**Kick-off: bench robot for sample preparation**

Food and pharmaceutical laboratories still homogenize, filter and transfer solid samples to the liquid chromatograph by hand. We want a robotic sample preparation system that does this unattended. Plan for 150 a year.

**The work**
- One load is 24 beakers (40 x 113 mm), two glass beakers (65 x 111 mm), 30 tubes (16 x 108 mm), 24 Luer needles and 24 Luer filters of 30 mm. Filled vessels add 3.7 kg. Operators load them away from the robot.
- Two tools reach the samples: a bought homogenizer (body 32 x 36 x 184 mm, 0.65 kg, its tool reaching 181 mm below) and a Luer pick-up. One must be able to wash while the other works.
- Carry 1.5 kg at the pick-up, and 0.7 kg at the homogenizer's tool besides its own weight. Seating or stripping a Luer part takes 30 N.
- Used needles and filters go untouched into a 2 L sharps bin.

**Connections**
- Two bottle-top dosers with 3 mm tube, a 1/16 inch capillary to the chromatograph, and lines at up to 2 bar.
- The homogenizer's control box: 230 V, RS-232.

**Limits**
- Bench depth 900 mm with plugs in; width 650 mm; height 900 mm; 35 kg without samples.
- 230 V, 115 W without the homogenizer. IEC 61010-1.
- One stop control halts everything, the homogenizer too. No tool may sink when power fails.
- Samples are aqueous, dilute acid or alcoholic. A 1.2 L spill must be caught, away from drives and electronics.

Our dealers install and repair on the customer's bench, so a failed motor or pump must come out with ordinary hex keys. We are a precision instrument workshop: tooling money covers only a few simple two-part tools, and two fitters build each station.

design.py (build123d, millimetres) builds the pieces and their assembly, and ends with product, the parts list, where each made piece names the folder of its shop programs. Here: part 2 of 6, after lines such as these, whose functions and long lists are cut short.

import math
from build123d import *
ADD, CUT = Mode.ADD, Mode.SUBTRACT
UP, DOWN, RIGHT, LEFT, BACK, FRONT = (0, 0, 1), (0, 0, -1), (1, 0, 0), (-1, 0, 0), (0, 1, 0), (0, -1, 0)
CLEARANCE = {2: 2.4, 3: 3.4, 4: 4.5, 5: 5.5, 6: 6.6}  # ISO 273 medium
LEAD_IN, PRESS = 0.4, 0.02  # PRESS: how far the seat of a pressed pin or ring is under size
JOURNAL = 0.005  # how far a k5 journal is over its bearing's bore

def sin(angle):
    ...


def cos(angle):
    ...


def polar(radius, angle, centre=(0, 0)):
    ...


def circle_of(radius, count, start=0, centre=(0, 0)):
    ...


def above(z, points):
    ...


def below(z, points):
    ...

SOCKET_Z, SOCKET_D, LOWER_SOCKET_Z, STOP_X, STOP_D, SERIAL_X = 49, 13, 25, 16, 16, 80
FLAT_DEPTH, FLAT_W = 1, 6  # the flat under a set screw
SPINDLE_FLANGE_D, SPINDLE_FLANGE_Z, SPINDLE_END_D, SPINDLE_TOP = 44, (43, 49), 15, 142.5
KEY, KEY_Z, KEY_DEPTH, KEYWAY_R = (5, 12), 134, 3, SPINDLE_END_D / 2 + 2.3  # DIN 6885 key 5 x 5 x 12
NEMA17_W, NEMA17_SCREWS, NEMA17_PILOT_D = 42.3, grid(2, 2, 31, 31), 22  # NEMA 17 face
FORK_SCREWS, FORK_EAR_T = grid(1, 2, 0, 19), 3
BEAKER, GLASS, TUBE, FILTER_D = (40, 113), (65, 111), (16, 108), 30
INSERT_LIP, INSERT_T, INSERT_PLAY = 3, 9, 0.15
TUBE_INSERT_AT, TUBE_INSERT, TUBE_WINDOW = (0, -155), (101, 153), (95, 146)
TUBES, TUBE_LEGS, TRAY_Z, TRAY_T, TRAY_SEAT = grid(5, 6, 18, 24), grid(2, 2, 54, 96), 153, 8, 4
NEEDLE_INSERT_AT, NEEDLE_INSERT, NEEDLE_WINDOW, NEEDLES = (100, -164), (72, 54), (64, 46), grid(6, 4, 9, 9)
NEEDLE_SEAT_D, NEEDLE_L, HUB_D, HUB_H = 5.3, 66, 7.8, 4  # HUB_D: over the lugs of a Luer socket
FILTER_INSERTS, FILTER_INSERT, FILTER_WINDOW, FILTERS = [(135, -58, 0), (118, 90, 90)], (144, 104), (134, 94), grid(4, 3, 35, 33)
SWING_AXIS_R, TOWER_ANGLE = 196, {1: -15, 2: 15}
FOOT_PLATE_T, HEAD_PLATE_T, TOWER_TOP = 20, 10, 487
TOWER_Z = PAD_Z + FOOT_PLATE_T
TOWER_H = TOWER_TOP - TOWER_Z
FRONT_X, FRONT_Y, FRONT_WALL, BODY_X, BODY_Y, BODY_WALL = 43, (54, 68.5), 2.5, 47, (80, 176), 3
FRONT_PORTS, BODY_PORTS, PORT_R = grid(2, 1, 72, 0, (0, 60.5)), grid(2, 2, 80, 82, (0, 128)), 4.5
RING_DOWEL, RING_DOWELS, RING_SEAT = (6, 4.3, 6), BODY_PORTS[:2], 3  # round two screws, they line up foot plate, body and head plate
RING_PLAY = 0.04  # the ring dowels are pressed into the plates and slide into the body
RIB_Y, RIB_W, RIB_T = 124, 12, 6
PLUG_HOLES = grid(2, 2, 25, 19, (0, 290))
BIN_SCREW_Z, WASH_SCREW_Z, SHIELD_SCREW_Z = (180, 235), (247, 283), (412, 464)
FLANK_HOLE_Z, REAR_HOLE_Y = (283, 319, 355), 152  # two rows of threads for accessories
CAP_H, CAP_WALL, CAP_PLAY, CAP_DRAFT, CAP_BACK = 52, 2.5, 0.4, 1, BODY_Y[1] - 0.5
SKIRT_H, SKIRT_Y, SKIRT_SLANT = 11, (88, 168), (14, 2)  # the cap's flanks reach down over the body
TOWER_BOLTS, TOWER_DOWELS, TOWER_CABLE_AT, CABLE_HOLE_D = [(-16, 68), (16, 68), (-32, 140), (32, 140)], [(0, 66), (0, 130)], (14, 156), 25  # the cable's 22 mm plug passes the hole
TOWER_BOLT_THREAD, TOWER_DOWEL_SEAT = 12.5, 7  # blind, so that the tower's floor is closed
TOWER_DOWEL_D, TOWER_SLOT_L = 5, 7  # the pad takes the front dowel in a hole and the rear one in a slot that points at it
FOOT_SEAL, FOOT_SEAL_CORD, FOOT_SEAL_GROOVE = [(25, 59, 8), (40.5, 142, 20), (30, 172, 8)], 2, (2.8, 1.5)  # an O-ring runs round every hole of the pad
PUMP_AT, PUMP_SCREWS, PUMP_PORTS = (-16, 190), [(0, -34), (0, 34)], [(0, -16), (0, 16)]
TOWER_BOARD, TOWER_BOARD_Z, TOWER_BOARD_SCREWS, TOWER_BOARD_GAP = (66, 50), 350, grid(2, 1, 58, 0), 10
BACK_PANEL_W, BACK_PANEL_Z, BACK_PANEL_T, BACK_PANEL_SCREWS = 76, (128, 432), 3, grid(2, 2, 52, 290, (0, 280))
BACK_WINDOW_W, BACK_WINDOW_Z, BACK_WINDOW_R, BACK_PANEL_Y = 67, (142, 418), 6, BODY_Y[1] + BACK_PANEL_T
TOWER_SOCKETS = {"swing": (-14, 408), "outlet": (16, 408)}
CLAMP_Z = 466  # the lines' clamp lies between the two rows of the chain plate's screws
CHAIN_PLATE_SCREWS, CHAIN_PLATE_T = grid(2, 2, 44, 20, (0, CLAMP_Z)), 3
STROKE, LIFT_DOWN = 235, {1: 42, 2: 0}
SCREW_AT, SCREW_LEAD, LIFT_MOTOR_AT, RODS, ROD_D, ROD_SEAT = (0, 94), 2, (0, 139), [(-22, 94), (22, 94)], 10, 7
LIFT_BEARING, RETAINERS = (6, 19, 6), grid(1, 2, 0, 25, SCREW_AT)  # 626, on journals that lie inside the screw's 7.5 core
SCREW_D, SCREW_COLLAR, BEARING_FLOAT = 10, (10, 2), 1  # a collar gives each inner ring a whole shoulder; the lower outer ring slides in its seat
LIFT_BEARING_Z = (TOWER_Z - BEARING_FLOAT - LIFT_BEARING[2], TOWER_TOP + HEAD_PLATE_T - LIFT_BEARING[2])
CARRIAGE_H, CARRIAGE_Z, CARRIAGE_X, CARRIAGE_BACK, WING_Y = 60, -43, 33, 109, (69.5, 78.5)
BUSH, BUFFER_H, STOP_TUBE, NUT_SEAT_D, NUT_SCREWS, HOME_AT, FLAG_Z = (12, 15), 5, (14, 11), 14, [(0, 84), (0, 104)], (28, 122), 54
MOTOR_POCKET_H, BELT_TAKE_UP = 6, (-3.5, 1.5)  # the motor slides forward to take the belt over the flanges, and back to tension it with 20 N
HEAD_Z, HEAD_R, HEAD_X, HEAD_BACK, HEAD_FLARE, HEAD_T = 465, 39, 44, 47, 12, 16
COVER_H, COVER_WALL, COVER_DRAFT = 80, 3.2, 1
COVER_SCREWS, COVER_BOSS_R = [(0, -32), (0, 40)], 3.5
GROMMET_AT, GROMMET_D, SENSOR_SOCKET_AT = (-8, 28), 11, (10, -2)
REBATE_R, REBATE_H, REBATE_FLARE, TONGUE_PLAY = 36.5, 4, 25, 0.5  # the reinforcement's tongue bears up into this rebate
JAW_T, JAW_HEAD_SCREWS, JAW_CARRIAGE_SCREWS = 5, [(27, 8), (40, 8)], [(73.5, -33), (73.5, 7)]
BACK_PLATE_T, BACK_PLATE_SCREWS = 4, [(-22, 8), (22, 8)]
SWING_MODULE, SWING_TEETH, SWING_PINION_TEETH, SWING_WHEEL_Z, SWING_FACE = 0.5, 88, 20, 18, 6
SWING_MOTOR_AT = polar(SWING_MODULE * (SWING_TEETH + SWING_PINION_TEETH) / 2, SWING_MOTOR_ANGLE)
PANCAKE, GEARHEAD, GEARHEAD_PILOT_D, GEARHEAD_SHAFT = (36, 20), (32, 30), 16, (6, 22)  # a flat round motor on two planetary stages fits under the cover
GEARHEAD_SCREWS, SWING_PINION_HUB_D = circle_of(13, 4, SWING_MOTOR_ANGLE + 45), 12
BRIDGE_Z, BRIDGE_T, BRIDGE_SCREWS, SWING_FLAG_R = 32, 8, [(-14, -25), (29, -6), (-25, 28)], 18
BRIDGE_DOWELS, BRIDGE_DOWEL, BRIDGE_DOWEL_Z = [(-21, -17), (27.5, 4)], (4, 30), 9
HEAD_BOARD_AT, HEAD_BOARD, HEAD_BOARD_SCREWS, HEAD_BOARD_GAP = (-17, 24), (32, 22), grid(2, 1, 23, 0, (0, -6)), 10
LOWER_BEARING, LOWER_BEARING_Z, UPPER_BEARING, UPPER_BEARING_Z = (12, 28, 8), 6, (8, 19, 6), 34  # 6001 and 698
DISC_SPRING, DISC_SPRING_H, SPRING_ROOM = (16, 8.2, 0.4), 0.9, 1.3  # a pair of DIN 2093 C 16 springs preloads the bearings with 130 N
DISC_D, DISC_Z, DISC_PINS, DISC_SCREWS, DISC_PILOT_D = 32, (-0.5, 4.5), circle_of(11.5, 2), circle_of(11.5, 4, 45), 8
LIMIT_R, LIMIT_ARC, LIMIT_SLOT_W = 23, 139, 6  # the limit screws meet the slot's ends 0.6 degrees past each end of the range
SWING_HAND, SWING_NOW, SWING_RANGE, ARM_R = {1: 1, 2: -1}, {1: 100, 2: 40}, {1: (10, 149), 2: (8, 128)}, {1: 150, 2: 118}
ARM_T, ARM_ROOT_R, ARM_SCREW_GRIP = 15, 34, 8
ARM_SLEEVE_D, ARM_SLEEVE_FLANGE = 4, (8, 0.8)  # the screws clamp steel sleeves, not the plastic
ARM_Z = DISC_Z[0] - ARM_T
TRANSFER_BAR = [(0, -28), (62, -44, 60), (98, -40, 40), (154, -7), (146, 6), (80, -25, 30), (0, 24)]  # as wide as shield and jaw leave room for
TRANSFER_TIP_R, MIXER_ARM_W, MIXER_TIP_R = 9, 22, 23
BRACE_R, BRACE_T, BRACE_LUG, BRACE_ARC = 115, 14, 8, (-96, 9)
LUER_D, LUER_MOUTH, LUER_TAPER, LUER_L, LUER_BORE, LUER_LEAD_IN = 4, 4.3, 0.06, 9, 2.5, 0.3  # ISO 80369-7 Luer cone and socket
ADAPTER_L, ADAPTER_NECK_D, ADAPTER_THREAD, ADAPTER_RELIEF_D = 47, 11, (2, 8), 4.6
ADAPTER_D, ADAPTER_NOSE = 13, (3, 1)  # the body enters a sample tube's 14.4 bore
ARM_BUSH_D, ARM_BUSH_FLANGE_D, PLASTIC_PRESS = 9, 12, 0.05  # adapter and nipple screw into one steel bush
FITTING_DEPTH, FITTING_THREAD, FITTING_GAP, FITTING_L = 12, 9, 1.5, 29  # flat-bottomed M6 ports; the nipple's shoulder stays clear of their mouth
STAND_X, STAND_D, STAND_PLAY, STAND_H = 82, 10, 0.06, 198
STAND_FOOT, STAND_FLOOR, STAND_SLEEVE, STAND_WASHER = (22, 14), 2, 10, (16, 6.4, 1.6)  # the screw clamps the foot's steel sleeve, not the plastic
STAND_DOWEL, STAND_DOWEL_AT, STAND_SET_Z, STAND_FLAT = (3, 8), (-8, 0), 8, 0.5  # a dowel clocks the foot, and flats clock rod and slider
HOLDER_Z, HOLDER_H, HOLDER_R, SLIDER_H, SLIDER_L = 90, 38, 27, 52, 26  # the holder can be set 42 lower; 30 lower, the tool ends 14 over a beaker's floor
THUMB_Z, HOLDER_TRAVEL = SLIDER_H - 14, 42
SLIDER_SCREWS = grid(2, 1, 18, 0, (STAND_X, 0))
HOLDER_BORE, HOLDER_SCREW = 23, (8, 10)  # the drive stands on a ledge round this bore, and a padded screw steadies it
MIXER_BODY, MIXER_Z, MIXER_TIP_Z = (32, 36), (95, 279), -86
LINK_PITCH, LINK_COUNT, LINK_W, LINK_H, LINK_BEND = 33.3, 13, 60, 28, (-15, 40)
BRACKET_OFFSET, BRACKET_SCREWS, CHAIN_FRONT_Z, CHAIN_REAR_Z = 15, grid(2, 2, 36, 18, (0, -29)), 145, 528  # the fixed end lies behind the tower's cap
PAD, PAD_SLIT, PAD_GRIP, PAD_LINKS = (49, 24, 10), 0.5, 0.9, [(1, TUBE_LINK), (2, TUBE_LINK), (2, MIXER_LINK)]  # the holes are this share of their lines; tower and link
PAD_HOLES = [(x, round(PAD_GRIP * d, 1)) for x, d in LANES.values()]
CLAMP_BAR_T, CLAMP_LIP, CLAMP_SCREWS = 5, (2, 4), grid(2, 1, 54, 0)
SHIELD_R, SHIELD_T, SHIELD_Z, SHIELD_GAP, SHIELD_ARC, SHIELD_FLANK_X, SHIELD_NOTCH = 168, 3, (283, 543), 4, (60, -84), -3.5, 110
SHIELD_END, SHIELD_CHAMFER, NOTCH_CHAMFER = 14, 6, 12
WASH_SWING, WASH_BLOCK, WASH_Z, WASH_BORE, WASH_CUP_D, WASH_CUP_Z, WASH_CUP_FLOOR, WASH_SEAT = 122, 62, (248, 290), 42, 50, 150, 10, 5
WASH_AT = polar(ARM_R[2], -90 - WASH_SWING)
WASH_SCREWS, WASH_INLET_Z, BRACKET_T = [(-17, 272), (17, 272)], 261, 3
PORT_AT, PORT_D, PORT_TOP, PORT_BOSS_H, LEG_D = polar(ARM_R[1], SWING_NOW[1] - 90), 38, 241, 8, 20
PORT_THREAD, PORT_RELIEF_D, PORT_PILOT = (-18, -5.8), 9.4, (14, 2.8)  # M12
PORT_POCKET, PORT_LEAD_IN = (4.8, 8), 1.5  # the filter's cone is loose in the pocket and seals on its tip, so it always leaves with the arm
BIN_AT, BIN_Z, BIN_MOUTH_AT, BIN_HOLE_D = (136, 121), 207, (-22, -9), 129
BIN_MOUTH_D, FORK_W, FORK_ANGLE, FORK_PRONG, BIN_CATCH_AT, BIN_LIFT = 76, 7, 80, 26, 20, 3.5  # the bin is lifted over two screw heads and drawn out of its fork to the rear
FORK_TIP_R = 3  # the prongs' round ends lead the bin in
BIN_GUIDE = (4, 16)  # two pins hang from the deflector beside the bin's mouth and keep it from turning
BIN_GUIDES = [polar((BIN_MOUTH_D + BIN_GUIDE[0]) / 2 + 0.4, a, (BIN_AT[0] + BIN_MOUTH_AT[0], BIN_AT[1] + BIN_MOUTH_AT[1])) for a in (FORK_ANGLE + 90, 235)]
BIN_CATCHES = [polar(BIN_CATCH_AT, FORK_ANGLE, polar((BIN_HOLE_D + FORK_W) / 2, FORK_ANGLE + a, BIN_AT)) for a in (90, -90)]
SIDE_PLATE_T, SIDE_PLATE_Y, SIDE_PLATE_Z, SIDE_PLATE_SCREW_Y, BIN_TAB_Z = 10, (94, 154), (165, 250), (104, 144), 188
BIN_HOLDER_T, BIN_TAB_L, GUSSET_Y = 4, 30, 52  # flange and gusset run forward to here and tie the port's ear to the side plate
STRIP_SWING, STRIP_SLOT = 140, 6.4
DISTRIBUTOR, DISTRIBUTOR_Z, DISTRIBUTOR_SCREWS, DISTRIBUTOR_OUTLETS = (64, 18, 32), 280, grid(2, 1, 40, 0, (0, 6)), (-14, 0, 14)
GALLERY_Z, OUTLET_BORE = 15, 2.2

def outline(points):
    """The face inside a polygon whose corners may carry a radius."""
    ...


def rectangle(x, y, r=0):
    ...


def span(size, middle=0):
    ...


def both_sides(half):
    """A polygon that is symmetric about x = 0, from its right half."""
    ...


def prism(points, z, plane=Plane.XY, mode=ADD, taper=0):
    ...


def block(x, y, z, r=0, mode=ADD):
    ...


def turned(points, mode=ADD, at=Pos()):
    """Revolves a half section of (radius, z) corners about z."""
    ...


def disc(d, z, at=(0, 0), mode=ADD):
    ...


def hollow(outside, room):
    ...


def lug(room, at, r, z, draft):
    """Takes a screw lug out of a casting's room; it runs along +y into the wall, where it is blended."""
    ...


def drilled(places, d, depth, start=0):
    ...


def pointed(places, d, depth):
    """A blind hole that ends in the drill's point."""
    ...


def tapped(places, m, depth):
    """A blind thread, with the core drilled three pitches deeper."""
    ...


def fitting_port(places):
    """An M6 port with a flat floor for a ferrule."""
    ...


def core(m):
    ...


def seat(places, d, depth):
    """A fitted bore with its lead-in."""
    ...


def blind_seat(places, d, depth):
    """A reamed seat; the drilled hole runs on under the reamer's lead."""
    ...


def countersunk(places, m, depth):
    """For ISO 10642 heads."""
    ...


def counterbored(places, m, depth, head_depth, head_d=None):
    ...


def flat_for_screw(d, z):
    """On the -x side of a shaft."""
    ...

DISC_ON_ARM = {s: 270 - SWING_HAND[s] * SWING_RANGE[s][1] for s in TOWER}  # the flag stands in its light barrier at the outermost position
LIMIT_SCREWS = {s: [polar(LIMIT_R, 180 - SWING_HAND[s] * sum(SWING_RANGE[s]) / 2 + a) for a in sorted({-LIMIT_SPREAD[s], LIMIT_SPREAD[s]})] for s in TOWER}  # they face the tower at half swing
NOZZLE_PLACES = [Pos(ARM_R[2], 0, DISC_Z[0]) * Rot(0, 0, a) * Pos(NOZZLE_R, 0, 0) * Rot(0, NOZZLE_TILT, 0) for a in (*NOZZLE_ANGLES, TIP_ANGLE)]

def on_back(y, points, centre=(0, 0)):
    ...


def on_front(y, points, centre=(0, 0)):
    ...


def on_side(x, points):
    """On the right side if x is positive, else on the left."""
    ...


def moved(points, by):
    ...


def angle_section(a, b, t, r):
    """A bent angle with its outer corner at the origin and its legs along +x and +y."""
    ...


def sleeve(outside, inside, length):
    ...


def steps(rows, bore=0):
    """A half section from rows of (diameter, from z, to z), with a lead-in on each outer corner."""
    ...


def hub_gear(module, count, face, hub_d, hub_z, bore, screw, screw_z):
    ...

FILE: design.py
def rack_insert(size, window, seats, seat_d):
    """A plate that drops into its window in the upper deck and lies on its lip; z = 0 is the deck's top."""
    with BuildPart() as part:
        block(span(size[0]), span(size[1]), (0, INSERT_LIP), 8)
        block(span(window[0] - INSERT_PLAY), span(window[1] - INSERT_PLAY), (INSERT_LIP - INSERT_T, 0), 6)
        drilled(above(INSERT_LIP, seats), seat_d, INSERT_T)
    return part.part


def make_tube_insert():
    with BuildPart() as part:
        add(rack_insert(TUBE_INSERT, TUBE_WINDOW, TUBES, TUBE[0] + 0.3))
        countersunk(above(INSERT_LIP, TUBE_LEGS), 4, INSERT_T)
    return part.part


def make_tube_tray():
    with BuildPart() as part:
        block(span(TUBE_WINDOW[0] - 1), span(TUBE_WINDOW[1] - 2), (0, TRAY_T), 6)
        drilled(above(TRAY_T, TUBES), TUBE[0] + 0.3, TRAY_SEAT)
        countersunk(below(0, TUBE_LEGS), 4, TRAY_T)
    return part.part


def make_needle_insert():
    return rack_insert(NEEDLE_INSERT, NEEDLE_WINDOW, NEEDLES, NEEDLE_SEAT_D)


def make_filter_insert():
    return rack_insert(FILTER_INSERT, FILTER_WINDOW, FILTERS, 4.7)


# ---------------------------------------------------------------- towers


def tower_outline(inset, flare=0):
    """Round front and body together; flare widens the body alone."""
    front, body = FRONT_X - inset, BODY_X - inset + flare
    radius = max(5 - inset, 2.5)
    return both_sides([(front, FRONT_Y[0] + inset, radius), (front, BODY_Y[0] - 10 + inset / 2, 8), (body, BODY_Y[0] + inset / 2, 5), (body, BODY_Y[1] - max(inset, 0), radius)])


def port_holes(ports, length):
    drilled(above(length, ports), core(4), length)
    drilled(above(length, ports) + below(0, ports), 4, 17)


def front_section():
    (x, y), (face, edge) = FRONT_PORTS[1], FRONT_Y
    return both_sides([(FRONT_X, face, 3), (FRONT_X, edge, 1), (x - PORT_R, edge, 4), (x - PORT_R, face + FRONT_WALL, 2)])


def body_section():
    (x, y), inner, (lip, back) = BODY_PORTS[1], BODY_X - BODY_WALL, BODY_Y
    boss, rear, rib = x - PORT_R, BODY_PORTS[3][1] - PORT_R, BODY_X - RIB_T
    return both_sides([(BODY_X, back, 5), (BODY_X, lip, 4), (boss, lip, 1), (boss, y + PORT_R, 4), (inner, y + PORT_R, 2), (inner, RIB_Y - RIB_W / 2 - 3, 2), (rib, RIB_Y - RIB_W / 2, 2),
                       (rib, RIB_Y + RIB_W / 2, 2), (inner, RIB_Y + RIB_W / 2 + 3, 2), (inner, rear, 2), (boss, rear, 4), (boss, back - BODY_WALL, 2)])


def make_tower_front():
    with BuildPart() as part:
        prism(front_section(), (0, TOWER_H))
        port_holes(FRONT_PORTS, TOWER_H)
        drilled(on_front(FRONT_Y[0], PLUG_HOLES, (0, -TOWER_Z)), 5, FRONT_WALL)
    return part.part


def make_tower_body():
    with BuildPart() as part:
        prism(body_section(), (0, TOWER_H))
        port_holes(BODY_PORTS, TOWER_H)
        pointed(above(TOWER_H, RING_DOWELS) + below(0, RING_DOWELS), RING_DOWEL[0] + RING_PLAY, RING_SEAT + 0.3)
        for x in (-BODY_X, BODY_X):
            drilled(on_side(x, [(RIB_Y, z - TOWER_Z) for z in sorted({*BIN_SCREW_Z, *WASH_SCREW_Z, *FLANK_HOLE_Z, *SHIELD_SCREW_Z})]), 4, RIB_T)
            drilled(on_side(x, [(REAR_HOLE_Y, z - TOWER_Z) for z in FLANK_HOLE_Z]), 3, BODY_WALL)
        drilled(on_back(BODY_Y[1], CHAIN_PLATE_SCREWS, (0, -TOWER_Z)), CLEARANCE[4], BODY_WALL)
        drilled(on_back(BODY_Y[1], CLAMP_SCREWS, (0, CLAMP_Z - TOWER_Z)), CLEARANCE[3], BODY_WALL)  # room for the tips of the clamp bar's screws
        drilled(on_back(BODY_Y[1], BACK_PANEL_SCREWS, (0, -TOWER_Z)), 3, BODY_WALL)
        prism(rectangle(span(BACK_WINDOW_W), [z - TOWER_Z for z in BACK_WINDOW_Z], BACK_WINDOW_R), (-BODY_Y[1], BODY_WALL + 1 - BODY_Y[1]), Plane.XZ, CUT)
    return part.part


def make_tower_panel():
    """Comes off the tower's back with its board, sockets, pump and distributor."""
    with BuildPart() as part:
        prism(rectangle(span(BACK_PANEL_W), BACK_PANEL_Z, 4), (-BACK_PANEL_Y, -BODY_Y[1]), Plane.XZ)
        holes = [(moved(DISTRIBUTOR_SCREWS, (0, DISTRIBUTOR_Z)) + moved(PUMP_SCREWS, PUMP_AT), CLEARANCE[4]), (moved(PUMP_PORTS, PUMP_AT), 8.5),
                 (moved(TOWER_BOARD_SCREWS, (0, TOWER_BOARD_Z)) + BACK_PANEL_SCREWS, CLEARANCE[3]), (TOWER_SOCKETS.values(), SOCKET_D)]
        for points, d in holes:
            drilled(on_back(BACK_PANEL_Y, points), d, BACK_PANEL_T)
    return part.part


def make_foot_plate():
    """The tower's floor: inside the O-ring only the cable's hole runs through it."""
    with BuildPart() as part:
        prism(tower_outline(0), (0, FOOT_PLATE_T))
        counterbored(below(0, FRONT_PORTS + BODY_PORTS), 4, FOOT_PLATE_T, 4.5)
        blind_seat(above(FOOT_PLATE_T, RING_DOWELS), RING_DOWEL[0] - PRESS, RING_SEAT)
        seat(above(FOOT_PLATE_T, RODS), ROD_D - PRESS, ROD_SEAT)
        seat(above(FOOT_PLATE_T, [SCREW_AT]), LIFT_BEARING[1], LIFT_BEARING[2] + 2 * BEARING_FLOAT)
        drilled(above(FOOT_PLATE_T, [TOWER_CABLE_AT]), CABLE_HOLE_D, FOOT_PLATE_T)
        tapped(below(0, TOWER_BOLTS), 6, TOWER_BOLT_THREAD)
        blind_seat(below(0, TOWER_DOWELS), TOWER_DOWEL_D - PRESS, TOWER_DOWEL_SEAT)
        with BuildSketch():
            for way, mode in ((1, ADD), (-1, CUT)):
                offset(outline(both_sides(FOOT_SEAL)), way * FOOT_SEAL_GROOVE[0] / 2, mode=mode)
        extrude(amount=FOOT_SEAL_GROOVE[1], mode=CUT)
    return part.part


HEAD_PLATE_INSET, CAP_X = CAP_WALL + CAP_PLAY - 1, BODY_X + CAP_PLAY + CAP_WALL


def make_head_plate():
    with BuildPart() as part:
        prism([(x, min(y, CAP_BACK - CAP_WALL - CAP_PLAY), r) for x, y, r in tower_outline(HEAD_PLATE_INSET, HEAD_PLATE_INSET)], (0, HEAD_PLATE_T))
        drilled(above(HEAD_PLATE_T, FRONT_PORTS + BODY_PORTS), CLEARANCE[4], HEAD_PLATE_T)
        seat(below(0, RODS), ROD_D, ROD_SEAT)
        seat(above(HEAD_PLATE_T, [SCREW_AT]), LIFT_BEARING[1], LIFT_BEARING[2])
        drilled(above(HEAD_PLATE_T, [SCREW_AT]), 15, HEAD_PLATE_T)
        drilled(above(HEAD_PLATE_T, RETAINERS), 4, HEAD_PLATE_T)
        blind_seat(below(0, RING_DOWELS), RING_DOWEL[0] - PRESS, RING_SEAT)
        slides = [(LIFT_MOTOR_AT, NEMA17_W + 1, 4.5, MOTOR_POCKET_H), (LIFT_MOTOR_AT, NEMA17_PILOT_D + 0.5, None, HEAD_PLATE_T), *((p, CLEARANCE[3], None, HEAD_PLATE_T) for p in moved(NEMA17_SCREWS, LIFT_MOTOR_AT))]
        for (x, y), w, corner, depth in slides:
            block(span(w, x), (y + BELT_TAKE_UP[0] - w / 2, y + BELT_TAKE_UP[1] + w / 2), (0, depth), corner or w / 2, CUT)
        drilled(below(0, moved(FORK_SCREWS, HOME_AT)), 3, HEAD_PLATE_T)
        for way in (-1, 1):
            tapped(on_side(way * BODY_X, [(RIB_Y, HEAD_PLATE_T / 2)]), 3, 7)
    return part.part


def under_cap_rim(width):
    """All that lies under the cap's rim, in front of its skirts and behind them."""
    with BuildPart(mode=Mode.PRIVATE) as part:
        for end, y, slant in ((0, SKIRT_Y[0], SKIRT_SLANT[0]), (2 * CAP_BACK, SKIRT_Y[1], -SKIRT_SLANT[1])):
            prism([(end, 0), (y + slant, 0), (y, SKIRT_H, 1), (end, SKIRT_H)], span(width), Plane.YZ)
    return part.part


def cap_moulding():
    """The cap's outside, and the room in it and under its rim; z = 0 is the lower edge of its two skirts."""
    def cup(wall, edge):
        inset = wall - SKIRT_H * math.tan(math.radians(CAP_DRAFT))
        with BuildPart(mode=Mode.PRIVATE) as shape:
            prism([(x, min(y, CAP_BACK - inset), r) for x, y, r in tower_outline(inset - 1, HEAD_PLATE_INSET)], (0, SKIRT_H + CAP_H - wall), taper=CAP_DRAFT)
            fillet(shape.faces().sort_by(Axis.Z)[-1].edges(), edge)
        return shape.part

    outside = cup(0, 4.5)
    with BuildPart() as room:
        add(under_cap_rim(3 * CAP_X))
        add(outside, mode=Mode.INTERSECT)
        add(cup(CAP_WALL, 2))
    return outside, room.part


def make_tower_cap():
    with BuildPart() as part:
        hollow(*cap_moulding())
        for way in (-1, 1):
            countersunk(on_side(way * CAP_X, [(RIB_Y, SKIRT_H + HEAD_PLATE_T / 2)]), 3, CAP_WALL + 1)
    return part.part


STOP_SLEEVE_H = HEAD_Z + CARRIAGE_Z - STROKE - BUFFER_H - TOWER_Z


def make_stop_sleeve():
    return sleeve(*STOP_TUBE, STOP_SLEEVE_H)


def make_carriage():
    with BuildPart() as part:
        prism(both_sides([(HEAD_X, WING_Y[0], 1), (HEAD_X, WING_Y[1], 1), (CARRIAGE_X, WING_Y[1], 4.5), (CARRIAGE_X, CARRIAGE_BACK, 2)]), (0, CARRIAGE_H))
        seat(above(CARRIAGE_H, RODS) + below(0, RODS), BUSH[0], CARRIAGE_H / 2)
        seat(below(0, [SCREW_AT]), NUT_SEAT_D, CARRIAGE_H)
        tapped(below(0, NUT_SCREWS), 3, 8)
        pointed(on_back(CARRIAGE_BACK, [(HOME_AT[0], FLAG_Z)]), 3 - PRESS, 8)
        for x in (-HEAD_X, HEAD_X):
            tapped(on_side(x, moved(JAW_CARRIAGE_SCREWS, (0, -CARRIAGE_Z))), 4, 9)
    return part.part


def make_right_jaw():
    with BuildPart() as part:
        prism([(20, 0, 2), (55, 0, 2), (66, -51, 3), (79, -51, 3), (79, 19, 3), (52, 19, 3), (48, HEAD_T, 3), (20, HEAD_T, 2)], (HEAD_X, HEAD_X + JAW_T), Plane.YZ)
        countersunk(on_side(HEAD_X + JAW_T, JAW_HEAD_SCREWS + JAW_CARRIAGE_SCREWS), 4, JAW_T)
    return part.part


def make_left_jaw():
    with BuildPart() as part:
        add(make_right_jaw())
        mirror(about=Plane.YZ, mode=Mode.REPLACE)
    return part.part


def make_chain_plate():
    with BuildPart() as part:
        prism(rectangle(span(LINK_W), (CHAIN_PLATE_SCREWS[0][1] - 8, CHAIN_REAR_Z - 15), 4), (-BODY_Y[1] - CHAIN_PLATE_T, -BODY_Y[1]), Plane.XZ)
        drilled(on_back(BODY_Y[1] + CHAIN_PLATE_T, CHAIN_PLATE_SCREWS), CLEARANCE[4], CHAIN_PLATE_T)
        drilled(on_back(BODY_Y[1] + CHAIN_PLATE_T, moved(BRACKET_SCREWS, (0, CHAIN_REAR_Z)) + moved(CLAMP_SCREWS, (0, CLAMP_Z))), 3, CHAIN_PLATE_T)
    return part.part


def make_clamp_pad():
    """At its free size; the lines run along z and go in through the slits."""
    with BuildPart() as part:
        block(span(PAD[0]), span(PAD[1]), span(PAD[2]))
        for x, d in PAD_HOLES:
            disc(d, span(PAD[2]), (x, 0), CUT)
            block(span(PAD_SLIT, x), (0, PAD[1] / 2), span(PAD[2]), mode=CUT)
    return part.part


def make_clamp_bar():
    """Drawn down onto two spacers, it squeezes a pad as a link's crossbars do, and its lips take the lines' pull."""
    with BuildPart() as part:
        block(span(LINK_W), span(PAD[2] + 2 * CLAMP_LIP[0]), (-CLAMP_LIP[1], CLAMP_BAR_T))
        block(span(LINK_W), span(PAD[2]), (-CLAMP_LIP[1], 0), mode=CUT)
        drilled(above(CLAMP_BAR_T, CLAMP_SCREWS), CLEARANCE[3], CLAMP_BAR_T)
    return part.part


# ---------------------------------------------------------------- swing heads


def head_outline(inset, corner):
    """Round at the front, flaring to parallel sides that the jaws clamp."""
    r, x = HEAD_R - inset, HEAD_X - inset
    return both_sides([(0, -r / sin(HEAD_FLARE), r), (x, (x * cos(HEAD_FLARE) - r) / sin(HEAD_FLARE), 10), (x, HEAD_BACK - inset, corner)])


def rebate_outline(r):
    """Round at the front, and flaring so far that it runs out of the head's flanks."""
    return both_sides([(0, -r / sin(REBATE_FLARE), r), ((r + HEAD_BACK * sin(REBATE_FLARE)) / cos(REBATE_FLARE), HEAD_BACK)])

def make_swing_base():
    with BuildPart() as part:
        prism(head_outline(0, 3), (0, HEAD_T))
        with BuildSketch():
            Rectangle(4 * HEAD_R, 2 * HEAD_BACK)
            add(outline(rebate_outline(REBATE_R)), mode=CUT)
        extrude(amount=REBATE_H, mode=CUT)
        disc(DISC_D + 1, (0, LOWER_BEARING_Z - 1), mode=CUT)
        seat(below(LOWER_BEARING_Z - 1, [(0, 0)]), LOWER_BEARING[1] - PRESS, LOWER_BEARING[2] + 1)
        disc(23, (0, HEAD_T), mode=CUT)
        with BuildSketch():
            SlotArc(Edge.make_three_point_arc(*(polar(LIMIT_R, 90 + k * LIMIT_ARC / 2) for k in (-1, 0, 1))), LIMIT_SLOT_W)
        extrude(amount=3.5, mode=CUT)
        counterbored(below(0, COVER_SCREWS), 3, HEAD_T, 6)
        tapped(above(HEAD_T, BRIDGE_SCREWS), 3, 7.5)
        seat(above(HEAD_T, BRIDGE_DOWELS), BRIDGE_DOWEL[0] - PRESS, HEAD_T)
        tapped(on_side(HEAD_X, JAW_HEAD_SCREWS) + on_side(-HEAD_X, JAW_HEAD_SCREWS), 4, 8)
        tapped(on_back(HEAD_BACK, BACK_PLATE_SCREWS), 4, 7)
    return part.part


def cover_casting(stock=0):
    """The cover's outside and the room in it, with stock on its rim."""
    slope = math.tan(math.radians(COVER_DRAFT))

    def cup(inset, top, corner, edge):
        with BuildPart(mode=Mode.PRIVATE) as shape:
            prism(head_outline(inset - stock * slope, corner + stock * slope), (-stock, top), taper=COVER_DRAFT)
            fillet(shape.faces().sort_by(Axis.Z)[-1].edges(), edge)
        return shape.part

    with BuildPart() as room:
        add(cup(0.3 + COVER_WALL, COVER_H - COVER_WALL, 4, 1.5))
        for x, y in COVER_SCREWS:
            lug(room, Pos(x, y) * Rot(0, 0, 180 * (y < 0)), COVER_BOSS_R - stock * slope, (-stock, COVER_H), COVER_DRAFT / 2)
    return cup(0.3, COVER_H, 6, 3), room.part


def make_swing_cover():
    with BuildPart() as part:
        hollow(*cover_casting())
        tapped(below(0, COVER_SCREWS), 3, 8)
        drilled(above(COVER_H, [GROMMET_AT]), GROMMET_D, COVER_WALL + 1)
        drilled(above(COVER_H, [SENSOR_SOCKET_AT]), 8, COVER_WALL + 1)
    return part.part


def make_bridge():
    with BuildPart() as part:
        prism([(-18, -30.5, 5), (33.5, -8.5, 5), (36.5, 38.5, 8), (10, 38.5, 5), (4, 33, 6), (-33.5, 33, 5), (-31, -11, 5)], (0, BRIDGE_T))
        seat(above(BRIDGE_T, [(0, 0)]), UPPER_BEARING[1] - PRESS, UPPER_BEARING[2])
        disc(15, (0, BRIDGE_T), mode=CUT)
        seat(above(BRIDGE_T, [SWING_MOTOR_AT]), GEARHEAD_PILOT_D, BRIDGE_T)
        counterbored(below(0, moved(GEARHEAD_SCREWS, SWING_MOTOR_AT)), 3, BRIDGE_T, 3.5)
        drilled(above(BRIDGE_T, BRIDGE_SCREWS), CLEARANCE[3], BRIDGE_T)
        seat(below(0, BRIDGE_DOWELS), BRIDGE_DOWEL[0], BRIDGE_T)
        block(span(14.5, -SWING_FLAG_R), span(9), (0, BRIDGE_T), 2, CUT)
        drilled(above(BRIDGE_T, moved(FORK_SCREWS, (-SWING_FLAG_R, 0)) + moved(HEAD_BOARD_SCREWS, HEAD_BOARD_AT)), 3, BRIDGE_T)
    return part.part


SWING_HUB_D, SWING_HUB_Z = 20, (SWING_WHEEL_Z + SWING_FACE, BRIDGE_Z - 1)


def make_swing_shaft():
    """The upper bearing's inner ring slides on it, clear of the shoulder, under the disc springs."""
    with BuildPart() as part:
        shoulder, top = UPPER_BEARING_Z - 1, UPPER_BEARING_Z + UPPER_BEARING[2] + SPRING_ROOM
        turned(steps([(DISC_PILOT_D - 0.1, DISC_Z[0] - 2, DISC_Z[0]), (DISC_D, *DISC_Z), (16, DISC_Z[1], LOWER_BEARING_Z), (LOWER_BEARING[0] + JOURNAL, LOWER_BEARING_Z, HEAD_T - 1),
                      (LOWER_BEARING[0] - 0.03, HEAD_T, shoulder), (UPPER_BEARING[0] - 0.01, shoulder, top)]))
        flat_for_screw(LOWER_BEARING[0], sum(SWING_HUB_Z) / 2)
        tapped(above(top, [(0, 0)]), 4, 8)
        drilled(below(DISC_Z[0], DISC_PINS), 3 - PRESS, DISC_Z[1] - DISC_Z[0])
        drilled(below(DISC_Z[0], DISC_SCREWS), 2, DISC_Z[1] - DISC_Z[0])
    return part.part


def make_swing_wheel():
    with BuildPart() as part:
        add(hub_gear(SWING_MODULE, SWING_TEETH, (SWING_WHEEL_Z, SWING_HUB_Z[0]), SWING_HUB_D, SWING_HUB_Z, LOWER_BEARING[0], 4, sum(SWING_HUB_Z) / 2))
        drilled(above(SWING_HUB_Z[0], [(SWING_FLAG_R, 0)]), 2.5 - PRESS, SWING_FACE)
    return part.part


def make_back_plate():
    with BuildPart() as part:
        prism(both_sides([(38, 0, 3), (38, 40, 6), (LINK_W / 2 - 2, 80, 6), (LINK_W / 2 - 2, CHAIN_FRONT_Z - 15, 3)]), (-HEAD_BACK - BACK_PLATE_T, -HEAD_BACK), Plane.XZ)
        countersunk(on_back(HEAD_BACK + BACK_PLATE_T, BACK_PLATE_SCREWS), 4, BACK_PLATE_T)
        drilled(on_back(HEAD_BACK + BACK_PLATE_T, BRACKET_SCREWS, (0, CHAIN_FRONT_Z)), 3, BACK_PLATE_T)
    return part.part


# ---------------------------------------------------------------- arms and tools


def arm_blank(side, bar, tip_r):
    """Root, bar and tip of an arm, with the holes that take the drive disc's pilot, pins and screws."""
    with BuildPart() as part:
        with BuildSketch(Plane.XY.offset(ARM_Z)) as plan:
            add(outline(bar))
            for x, r in ((0, ARM_ROOT_R), (ARM_R[side], tip_r)):
                with Locations((x, 0)):
                    Circle(r)
                fillet([v for v in plan.vertices() if abs(math.hypot(v.X - x, v.Y) - r) < 0.01 and abs(v.Y) > 0.01], 12)
        extrude(amount=ARM_T)
        turn = Rot(0, 0, DISC_ON_ARM[side])
        seat(above(DISC_Z[0], [(0, 0)]), DISC_PILOT_D, 3)
        blind_seat([turn * p for p in above(DISC_Z[0], DISC_PINS)], 3, 5)
        sleeves = [turn * p for p in below(ARM_Z, DISC_SCREWS)]
        drilled(sleeves, ARM_SLEEVE_D, ARM_T)
        drilled(sleeves, ARM_SLEEVE_FLANGE[0] + 0.5, ARM_T - ARM_SCREW_GRIP)
        tapped(above(DISC_Z[0], LIMIT_SCREWS[side]), 3, 9)
    return part.part


def make_transfer_arm():
    with BuildPart() as part:
        add(arm_blank(1, TRANSFER_BAR, TRANSFER_TIP_R))
        seat(above(DISC_Z[0], [(ARM_R[1], 0)]), ARM_BUSH_D, ARM_T)
    return part.part


ARM_BUSH_L = ADAPTER_THREAD[1] + FITTING_DEPTH


def make_arm_bush():
    """Knurled into the arm. The adapter's shoulder stops on its lower end, z = 0, and the adapter's end is the floor of the port above."""
    with BuildPart() as part:
        turned(steps([(ARM_BUSH_D + PLASTIC_PRESS, 0, ARM_T), (ARM_BUSH_FLANGE_D, ARM_T, ARM_BUSH_L)], 6))
    return part.part


def make_homogenizer_arm():
    with BuildPart() as part:
        add(arm_blank(2, rectangle((0, ARM_R[2]), span(MIXER_ARM_W)), MIXER_TIP_R))
        seat(above(DISC_Z[0], [(ARM_R[2], 0)]), 12, ARM_T)
        seat(above(DISC_Z[0], [(STAND_X, 0)]), STAND_D, ARM_T)
        drilled(below(ARM_Z, [(STAND_X, 0)]), STAND_WASHER[0] + 0.5, ARM_T - STAND_SLEEVE)
        blind_seat(above(DISC_Z[0], moved([STAND_DOWEL_AT], (STAND_X, 0))), STAND_DOWEL[0], 5)
        drilled(NOZZLE_PLACES[:3], 6, ARM_T + 2, 1)
        drilled(NOZZLE_PLACES[3:], 3, ARM_T + 2, 1)
    return part.part


def make_reinforcement():
    """Its tongue takes the seating force into the swing base, 60 in front of the two screws that hold its lug."""
    with BuildPart() as part:
        jaw, first, last = HEAD_X + JAW_T, *BRACE_ARC
        ear, edge, tongue = jaw + BRACE_LUG, BRACE_R * sin(last), REBATE_R + TONGUE_PLAY
        with BuildSketch() as plan:
            add(outline([(jaw, HEAD_BACK, 1), (ear, HEAD_BACK, 2), (ear, edge, 4.5), (2 * BRACE_R, edge), (2 * BRACE_R, -2 * BRACE_R), polar(2 * BRACE_R, first + 10), polar(BRACE_R, first), (-30, -20),
                         polar(tongue, -REBATE_FLARE), (jaw, (jaw * cos(REBATE_FLARE) - tongue) / sin(REBATE_FLARE), 8)]))
            Circle(BRACE_R, mode=Mode.INTERSECT)
            Circle(tongue, mode=CUT)
            fillet([v for v in plan.vertices() if abs(v.center().length - BRACE_R) < 0.01 and abs(v.Y) > 1], 6)
        extrude(amount=BRACE_T)
        disc(2 * (HEAD_R + TONGUE_PLAY), (REBATE_H, BRACE_T), mode=CUT)
        with BuildSketch() as pocket:
            add(outline([(0, 0), polar(2 * BRACE_R, first + 6), polar(2 * BRACE_R, (first + last) / 2), polar(2 * BRACE_R, -2)]))
            Circle(BRACE_R - 10, mode=Mode.INTERSECT)
            Circle(HEAD_R + 14, mode=CUT)
            fillet(pocket.vertices(), 8)
        extrude(amount=BRACE_T - 4, mode=CUT)
        drilled(on_side(ear, JAW_HEAD_SCREWS), CLEARANCE[4], BRACE_LUG)
    return part.part


def make_luer_adapter():
    """z = 0 is the shoulder under the M6 thread."""
    with BuildPart() as part:
        tip, cone = -ADAPTER_L, (LUER_D + 12 * LUER_TAPER) / 2
        neck, relief, (root, end) = ADAPTER_NECK_D / 2, ADAPTER_RELIEF_D / 2, ADAPTER_THREAD
        body, (nose_d, nose_l) = ADAPTER_D / 2, ADAPTER_NOSE
        turned([(LUER_BORE / 2, tip), (nose_d / 2, tip), ((LUER_D + nose_l * LUER_TAPER) / 2, tip + nose_l), (cone, tip + 12), (4, tip + 12), (body, tip + 16, 4), (body, tip + 30, 3), (neck, tip + 32),
                (neck, 0), (relief, 0), (relief, root), (3, root), (3, end - 0.7), (2.3, end), (LUER_BORE / 2, end)])
    return part.part


THUMB_ON_ROD = HOLDER_Z + HOLDER_H + THUMB_Z - DISC_Z[0] - STAND_FLOOR
STAND_FLATS = [span(FLAT_W, STAND_SET_Z - STAND_FLOOR), span(HOLDER_TRAVEL + FLAT_W, THUMB_ON_ROD - HOLDER_TRAVEL / 2)]
STAND_FLAT_R = (STAND_D - STAND_PLAY) / 2 - STAND_FLAT


def make_stand_rod():
    """Its flats, on the -x side, take the foot's set screw and the slider's thumb screw."""
    with BuildPart() as part:
        turned(steps([(STAND_D - STAND_PLAY, 0, STAND_H)]))
        tapped(below(0, [(0, 0)]), 6, 14)
        for z in STAND_FLATS:
            block((-STAND_D, -STAND_FLAT_R), span(STAND_D), z, mode=CUT)
    return part.part


def make_stand_foot():
    """Spreads the rod's load over the plastic arm, whose top is z = 0; its sleeve reaches through the arm to the screw's washer."""
    with BuildPart() as part:
        turned(steps([(STAND_D + PLASTIC_PRESS, -STAND_SLEEVE, 0), (STAND_FOOT[0], 0, STAND_FOOT[1])], CLEARANCE[6]))
        seat(above(STAND_FOOT[1], [(0, 0)]), STAND_D, STAND_FOOT[1] - STAND_FLOOR)
        pointed(below(0, [STAND_DOWEL_AT]), STAND_DOWEL[0] - PRESS, 5.5)
        drilled(on_back(STAND_FOOT[0] / 2, [(0, STAND_SET_Z)]), 4, STAND_FOOT[0] / 2)
    return part.part


def make_drive_holder():
    with BuildPart() as part:
        with BuildSketch() as plan:
            add(outline(rectangle((STAND_X - SLIDER_L / 2, ARM_R[2]), span(MIXER_ARM_W), 3)))
            with Locations((ARM_R[2], 0)):
                Circle(HOLDER_R)
            fillet([v for v in plan.vertices() if abs(math.dist((v.X, v.Y), (ARM_R[2], 0)) - HOLDER_R) < 0.01 and v.X < ARM_R[2] and abs(v.Y) > 1], 6)
        extrude(amount=HOLDER_H)
        block(span(MIXER_BODY[0] + 0.2, ARM_R[2]), span(MIXER_BODY[1] + 0.2), (MIXER_Z[0] - HOLDER_Z, HOLDER_H), 4.1, CUT)
        disc(HOLDER_BORE, (0, HOLDER_H), (ARM_R[2], 0), CUT)
        block((ARM_R[2], ARM_R[2] + HOLDER_R), span(14), (0, HOLDER_H), mode=CUT)
        seat(above(HOLDER_H, [(STAND_X, 0)]), STAND_D, HOLDER_H)
        drilled(above(HOLDER_H, SLIDER_SCREWS), CLEARANCE[3], HOLDER_H)
        drilled(on_back(HOLDER_R, [(ARM_R[2], HOLDER_H / 2)]), HOLDER_SCREW[0], HOLDER_R)
    return part.part


def make_slider():
    with BuildPart() as part:
        block(span(SLIDER_L, STAND_X), span(MIXER_ARM_W), (0, SLIDER_H), 3)
        seat(above(SLIDER_H, [(STAND_X, 0)]), STAND_D, SLIDER_H)
        tapped(below(0, SLIDER_SCREWS), 3, 9)
        drilled(on_back(MIXER_ARM_W / 2, [(STAND_X, THUMB_Z)]), 4, MIXER_ARM_W / 2)
    return part.part


# ---------------------------------------------------------------- shield and stations


def shield_line(out=0):
    """The shield's middle line in plan, from the tower's right side round the arm's sweep to its left side; out moves it outward."""
    (first, last), turn = SHIELD_ARC, -TOWER_ANGLE[1]
    r, side = SHIELD_R + SHIELD_T / 2 + out, BODY_X + SHIELD_GAP + SHIELD_T / 2
    right, left, flank = side - out, -side - out, SHIELD_FLANK_X - out - SWING_AXIS_R * sin(turn)
    across = cos(last) * sin(turn) - sin(last) * cos(turn)
    nose = ((r * sin(turn) - flank * sin(last)) / across, (flank * cos(last) - r * cos(turn)) / across)
    return [(right, RIB_Y - SHIELD_END), (right, (r - right * cos(first)) / sin(first), 9 + out), (*polar(r / cos((first - last) / 2), (first + last) / 2), r), (*nose, 24 + out),
            (left, (flank - left * cos(turn)) / sin(turn), 40 + out), (left, RIB_Y + SHIELD_END)]


def make_shield():
    with BuildPart() as part:
        prism(shield_line(SHIELD_T / 2) + shield_line(-SHIELD_T / 2)[::-1], SHIELD_Z)
        (foot, top), notch, c = SHIELD_Z, SHIELD_Z[0] + SHIELD_NOTCH, SHIELD_CHAMFER
        flap = Plane(origin=(0, 0, 0), x_dir=(*polar(1, SHIELD_ARC[0] + 90), 0), z_dir=(*polar(1, SHIELD_ARC[0]), 0))
        prism([(1, foot), (1 + NOTCH_CHAMFER, foot + NOTCH_CHAMFER), (1 + NOTCH_CHAMFER, notch), (60, notch), (60, foot)], span(20, SHIELD_R), flap, CUT)
        block((BODY_X, BODY_X + 15), (BODY_Y[0], BODY_Y[1]), (foot, notch), mode=CUT)
        for way, low in ((1, notch), (-1, foot)):
            y = RIB_Y - way * SHIELD_END
            for z, inward in ((low, c), (top, -c)):
                prism([(y, z), (y + way * c, z), (y, z + inward)], span(10, way * (BODY_X + SHIELD_GAP)), Plane.YZ, CUT)
        prism(rectangle(span(5, RIB_Y), (SHIELD_SCREW_Z[0] - 8, SHIELD_SCREW_Z[1] + 2), 2.5), span(2 * (BODY_X + SHIELD_GAP + SHIELD_T)), Plane.YZ, CUT)
    return part.part


def make_wash_head():
    with BuildPart() as part:
        block(span(WASH_BLOCK), span(WASH_BLOCK), WASH_Z, 2)
        seat(above(WASH_Z[1], [(0, 0)]), WASH_BORE, WASH_Z[1] - WASH_Z[0])
        seat(below(WASH_Z[0], [(0, 0)]), WASH_CUP_D, WASH_SEAT)
        tapped(on_back(WASH_BLOCK / 2, WASH_SCREWS), 4, 11)
        drilled(on_back(WASH_BLOCK / 2, [(0, WASH_INLET_Z)]), 6, WASH_BLOCK / 2)
    return part.part


def make_wash_cup():
    with BuildPart() as part:
        top = WASH_Z[0] + WASH_SEAT
        turned(steps([(WASH_CUP_D - 0.1, WASH_CUP_Z, top)], 6))
        disc(WASH_BORE, (WASH_CUP_Z + WASH_CUP_FLOOR, top), mode=CUT)
    return part.part


WASH_BACK = WASH_AT[1] + WASH_BLOCK / 2
WASH_BRACKET_LEGS, WASH_BRACKET_Z = (78, 42), (WASH_SCREW_Z[0] - 9, WASH_SCREW_Z[1] + 7)


def make_wash_bracket():
    with BuildPart() as part:
        prism([(-BODY_X - x, WASH_BACK + y, *r) for x, y, *r in angle_section(*WASH_BRACKET_LEGS, BRACKET_T, BRACKET_T)], WASH_BRACKET_Z)
        drilled(on_side(-BODY_X - BRACKET_T, [(RIB_Y, z) for z in WASH_SCREW_Z]), CLEARANCE[4], BRACKET_T)
        drilled(on_back(WASH_BACK + BRACKET_T, [(WASH_AT[0], WASH_INLET_Z)]), 13, BRACKET_T)
        for x, z in WASH_SCREWS:
            prism(rectangle(span(8, WASH_AT[0] + x), span(4.5, z), 2.25), (-WASH_BACK - BRACKET_T, -WASH_BACK), Plane.XZ, CUT)
    return part.part


def make_distributor():
    """x across, y from the tower's back, z from its underside."""
    with BuildPart() as part:
        w, t, h = DISTRIBUTOR
        block(span(w), (0, t), (0, h), 2)
        drilled(on_back(t, DISTRIBUTOR_SCREWS), CLEARANCE[4], t)
        outlets = above(h, [(x, t / 2) for x in DISTRIBUTOR_OUTLETS])
        inlet = on_side(w / 2, [(t / 2, GALLERY_Z)])
        fitting_port(outlets)
        tapped(inlet, 6, 7)
        drilled(outlets, OUTLET_BORE, h - GALLERY_Z)
        pointed(inlet, 4, w / 2 + DISTRIBUTOR_OUTLETS[-1] + 3)
    return part.part


SIDE_PLATE_X = BODY_X + SIDE_PLATE_T


def make_side_plate():
    with BuildPart() as part:
        block((BODY_X, SIDE_PLATE_X), SIDE_PLATE_Y, SIDE_PLATE_Z)
        countersunk(on_side(SIDE_PLATE_X, [(RIB_Y, z) for z in BIN_SCREW_Z]), 4, SIDE_PLATE_T)
        drilled(on_side(SIDE_PLATE_X, [(y, BIN_TAB_Z) for y in SIDE_PLATE_SCREW_Y]), 4, SIDE_PLATE_T)
        tapped(above(SIDE_PLATE_Z[1], [(BODY_X + SIDE_PLATE_T / 2, y) for y in SIDE_PLATE_SCREW_Y]), 4, 9)
    return part.part


def make_deflector():
    """Its slot, flared toward the mouth, passes the Luer cone and holds back the hub of a needle or filter."""
    with BuildPart() as part:
        at, way = polar(ARM_R[1], STRIP_SWING - 90), STRIP_SWING - 180
        (x, y), root, (front, back) = BIN_GUIDES[1], BODY_X + 0.2, SIDE_PLATE_Y
        ear = [(x - 20, front + 4, 8), (x - 5, y - 6, 4), (x + 6, y - 6, 4)]
        prism([(root, front + 4, 2), *ear, polar(15, way - 90, polar(12, way, at)), (*polar(15, way + 90, polar(12, way, at)), 3), (85, back - 4, 8), (root, back - 4, 2)], (0, BRACKET_T))
        drilled(above(BRACKET_T, BIN_GUIDES), BIN_GUIDE[0] - PRESS, BRACKET_T)
        r = STRIP_SLOT / 2
        prism([(-r, -r, r), (4, -r), (13, -6), (13, 6), (4, r), (-r, r, r)], (0, BRACKET_T), Plane(Pos(*at) * Rot(0, 0, way)), CUT)
        drilled(above(BRACKET_T, [(BODY_X + SIDE_PLATE_T / 2, y) for y in SIDE_PLATE_SCREW_Y]), CLEARANCE[4], BRACKET_T)
    return part.part


BIN_HOLDER_ROOT = SIDE_PLATE_X + 3 * BIN_HOLDER_T


def bin_holder_plan():
    """The flat part of the bin holder: a fork for the bin, and an ear for the Luer port on a gusset."""
    with BuildSketch() as plan:
        fork, r, rim = Pos(*BIN_AT) * Rot(0, 0, FORK_ANGLE), BIN_HOLE_D / 2, BIN_HOLE_D / 2 + FORK_W
        add(outline([(BIN_HOLDER_ROOT, GUSSET_Y), polar(PORT_D / 2, -120, PORT_AT), BIN_AT, (BIN_AT[0], SIDE_PLATE_Y[1]), (BIN_HOLDER_ROOT, SIDE_PLATE_Y[1])]))
        add(outline(rectangle(span(PORT_D, PORT_AT[0]), (PORT_AT[1] - PORT_D / 2, BIN_AT[1]), PORT_D / 2)))
        add(fork * outline([(-rim, -rim, rim), (FORK_PRONG, -rim, FORK_TIP_R), (FORK_PRONG, rim, FORK_TIP_R), (-rim, rim, rim)]))
        add(fork * outline([(-r, -r, r), (FORK_PRONG, -r, FORK_TIP_R), (FORK_PRONG, -rim), (2 * r, 0), (FORK_PRONG, rim), (FORK_PRONG, r, FORK_TIP_R), (-r, r, r)]), mode=CUT)
        with Locations(PORT_AT):
            Circle(PORT_PILOT[0] / 2, mode=CUT)
        with Locations(*BIN_CATCHES):
            Circle(3 / 2, mode=CUT)
    return plan.sketch


def make_bin_holder():
    with BuildPart() as part:
        extrude(Pos(0, 0, BIN_Z) * bin_holder_plan(), amount=BIN_HOLDER_T, dir=DOWN)
        bend = [(SIDE_PLATE_X + x, BIN_Z - z, *r) for x, z, *r in angle_section(BIN_HOLDER_ROOT - SIDE_PLATE_X, BIN_TAB_L, BIN_HOLDER_T, BIN_HOLDER_T)]
        prism(bend, (-SIDE_PLATE_Y[1], -GUSSET_Y), Plane.XZ)
        drilled(on_side(SIDE_PLATE_X + BIN_HOLDER_T, [(y, BIN_TAB_Z) for y in SIDE_PLATE_SCREW_Y]), CLEARANCE[4], BIN_HOLDER_T)
    return part.part


def luer_socket(top):
    """The half section of a Luer socket, from its lead-in to its floor."""
    r = LUER_MOUTH / 2
    return [(r + LUER_LEAD_IN, top), (r, top - LUER_LEAD_IN), (r - (LUER_L - LUER_LEAD_IN) * LUER_TAPER / 2, top - LUER_L)]


def make_luer_port():
    """z = 0 lies on the bin holder, in which its pilot sits; the capillary's nipple screws into the M12 spigot from below."""
    with BuildPart() as part:
        top, r = PORT_TOP - BIN_Z, PORT_D / 2
        mouth, relief, (end, root) = top + PORT_BOSS_H, PORT_RELIEF_D / 2, PORT_THREAD
        pilot, pocket, floor = (PORT_PILOT[0] - 0.05) / 2, PORT_POCKET[0] / 2, mouth - PORT_POCKET[1]
        turned([(LUER_BORE / 2, end), (4.8, end), (6, end + 1.2), (6, root), (relief, root), (relief, -PORT_PILOT[1]), (pilot - LEAD_IN, -PORT_PILOT[1]), (pilot, LEAD_IN - PORT_PILOT[1]), (pilot, 0),
                (r - 1, 0), (r, 1), (r, top - 1), (r - 1, top), (5, top), (5, mouth - 0.5), (4.5, mouth), (pocket + PORT_LEAD_IN, mouth), (pocket, mouth - PORT_LEAD_IN), (pocket, floor), (LUER_BORE / 2, floor)])
        fitting_port(below(end, [(0, 0)]))
    return part.part


LEG_H, LEG_THREAD = BIN_Z - BIN_HOLDER_T, 18
LEG_EXIT_Z = LEG_H - 45


BIN_BLOCK_W, BIN_BLOCK_H = 60, BIN_Z - 170  # the bin reaches 170 below its shoulder


def make_bin_block():
    """Stands on the bench and carries the bin; z is the axis of the port's leg, which holds it, and x points to the bin's."""
    with BuildPart() as part:
        block((-LEG_D, math.dist(PORT_AT, BIN_AT) + 35), span(BIN_BLOCK_W), (0, BIN_BLOCK_H), 10)
        seat(above(BIN_BLOCK_H, [(0, 0)]), LEG_D - PRESS, BIN_BLOCK_H)
    return part.part


def make_port_leg():
    with BuildPart() as part:
        turned(steps([(LEG_D, 0, LEG_H)]))
        drilled(above(LEG_H, [(0, 0)]), 12, LEG_THREAD)
        drilled(above(LEG_H, [(0, 0)]), core(12), LEG_H - LEG_EXIT_Z + 8)
        drilled(on_side(LEG_D / 2, [(0, LEG_EXIT_Z)]), 6, LEG_D / 2)
    return part.part


# ---------------------------------------------------------------- standard parts

CAP_HEAD, BUTTON_HEAD, KEY_SIZE = {2: 3.8, 3: 5.5, 4: 7, 5: 8.5, 6: 10}, {3: (5.7, 1.65), 4: (7.6, 2.2), 6: (10.5, 3.3)}, {2: 1.5, 3: 2.5, 4: 3, 5: 4, 6: 5}


def hexagon(across_flats, z, mode=ADD):
    prism(circle_of(across_flats / 2 / cos(30), 6), z, mode=mode)


def make_screw(standard, m, length):
    r, key = m / 2, KEY_SIZE[m]
    shank = [(0, -length), (0.76 * r, -length), (r, 0.12 * m - length)]
    if standard == "ISO4762":
        head, top = [(r, 0), (CAP_HEAD[m] / 2, 0), (CAP_HEAD[m] / 2, 0.9 * m), (0.45 * CAP_HEAD[m], m)], m
    elif standard == "ISO7380":
        d, top = BUTTON_HEAD[m]
        head, key = [(r, 0), (d / 2, 0), (d / 2, 0.15 * top), (0.42 * d, 0.55 * top), (0.2 * d, top)], KEY_SIZE[m - 1]
    elif standard == "ISO10642":
        head, top, key = [(r, -0.62 * m), (1.12 * m, 0)], 0, KEY_SIZE[m - 1]
    else:
        head, top, key = [(r, 0)], 0, m / 2
    with BuildPart() as part:
        turned([*shank, *head, (0, top)])
        hexagon(key, (top - 0.4 * m, top), CUT)
    return part.part


def make_captive_washer_screw():
    with BuildPart() as part:
        add(make_screw("ISO4762", 3, 8))
        disc(7, (-0.5, 0))
    return part.part


def make_padded_screw():
    """z = 0 is the face of its pad."""
    m, length = HOLDER_SCREW
    with BuildPart() as part:
        turned([(0, 0), (3, 0), (3, 1.5), (m / 2, 2.5), (m / 2, length), (0, length)])
        hexagon(4, (length - 4, length), CUT)
    return part.part


def make_disc_spring():
    """At its free height, with its inner edge on z = 0."""
    outside, inside, t = DISC_SPRING
    return make_revolved([(inside / 2, 0), (outside / 2, DISC_SPRING_H - t), (outside / 2, DISC_SPRING_H), (inside / 2, t)])


def make_arm_sleeve():
    """z = 0 is the flange's face that bears on the plastic."""
    r, (flange, t) = ARM_SLEEVE_D / 2 + 0.04, ARM_SLEEVE_FLANGE
    return make_revolved([(1.1, -ARM_SCREW_GRIP), (r - 0.3, -ARM_SCREW_GRIP), (r, 0.5 - ARM_SCREW_GRIP), (r, 0), (flange / 2, 0), (flange / 2, t), (1.1, t)])


def make_nut(m, across_flats, height):
    with BuildPart() as part:
        hexagon(across_flats, (0, height))
        corner, relief = across_flats / 2 / cos(30) + 0.1, 0.1 * m
        turned([(m / 2, 0), (across_flats / 2 - 0.05, 0), (corner, relief), (corner, height - relief), (across_flats / 2 - 0.05, height), (m / 2, height)], Mode.INTERSECT)
    return part.part


def make_spacer_bolt(m, across_flats, height, shank, depth):
    with BuildPart() as part:
        hexagon(across_flats, (0, height))
        turned([(0, -shank), (0.4 * m, -shank), (m / 2, 0.1 * m - shank), (m / 2, 0), (0, 0)])
        drilled(above(height, [(0, 0)]), m, depth)
    return part.part


def make_pin(d, length):
    with BuildPart() as part:
        turned([(0, 0), (0.4 * d, 0), (d / 2, 0.1 * d), (d / 2, length - 0.1 * d), (0.4 * d, length), (0, length)])
    return part.part


def make_revolved(points):
    with BuildPart() as part:
        turned(points)
    return part.part


def make_inner_ring(bore, outside, width):
    return sleeve(bore + 0.32 * (outside - bore), bore, width)


def make_outer_ring(bore, outside, width):
    return sleeve(outside, bore + 0.32 * (outside - bore) + 0.6, width)


def make_key():
    with BuildPart() as part:
        prism(rectangle(span(KEY[0]), span(KEY[1], KEY_Z), KEY[0] / 2), span(KEY[0], SPINDLE_END_D / 2 - KEY_DEPTH + KEY[0] / 2), Plane.YZ)
    return part.part


def make_stator(width, length, pilot_d, screws, m):
    """A stepper's case: the mounting face is z = 0 and the shaft points to -z."""
    with BuildPart() as part:
        half, nip = width / 2, width / 10
        prism(both_sides([(half - nip, -half), (half, nip - half), (half, half - nip), (half - nip, half)]), (0, length))
        disc(pilot_d, (-1.5, 0))
        disc(5.1, (-1.5, length - 2), mode=CUT)
        disc(0.6 * width + 0.4, (7.9, length - 7.9), mode=CUT)
        drilled(below(0, screws), m, 4.5)
    return part.part


def make_rotor(width, length, shaft):
    with BuildPart() as part:
        disc(5, (-shaft, length - 3))
        disc(0.6 * width, (8, length - 8))
        block((-3, -2), span(5), (-shaft, -4), mode=CUT)
    return part.part

def make_swing_motor():
    """Motor and gearhead: the mounting face is z = 0 and the shaft points to -z."""
    with BuildPart() as part:
        disc(GEARHEAD_PILOT_D - 0.04, (-2, 0))
        disc(GEARHEAD[0], (0, GEARHEAD[1]))
        disc(PANCAKE[0], (GEARHEAD[1], GEARHEAD[1] + PANCAKE[1]))
        disc(GEARHEAD_SHAFT[0] + 0.1, (-2, 8), mode=CUT)
        disc(20.4, (7.9, 20.1), mode=CUT)
        drilled(below(0, GEARHEAD_SCREWS), 3, 5)
    return part.part


def make_gearhead_output():
    d, length = GEARHEAD_SHAFT
    with BuildPart() as part:
        disc(d, (-length, 8))
        disc(20, (8, 20))
        block((-d, 0.5 - d / 2), span(d), (-length, -4), mode=CUT)
    return part.part


def make_light_barrier():
    """Its ears lie on z = 0, and the flag passes along y."""
    with BuildPart() as part:
        block(span(6.4), span(25), (0, FORK_EAR_T), 3)
        block(span(13), span(6.4), (0, 15))
        block(span(5), span(7), (6, 15), mode=CUT)
        drilled(above(FORK_EAR_T, FORK_SCREWS), 3.2, FORK_EAR_T)
    return part.part


COLLAR_PLACES = [Pos(*SCREW_AT, z) for z in (LIFT_BEARING_Z[0] + LIFT_BEARING[2], LIFT_BEARING_Z[1] - SCREW_COLLAR[1])]
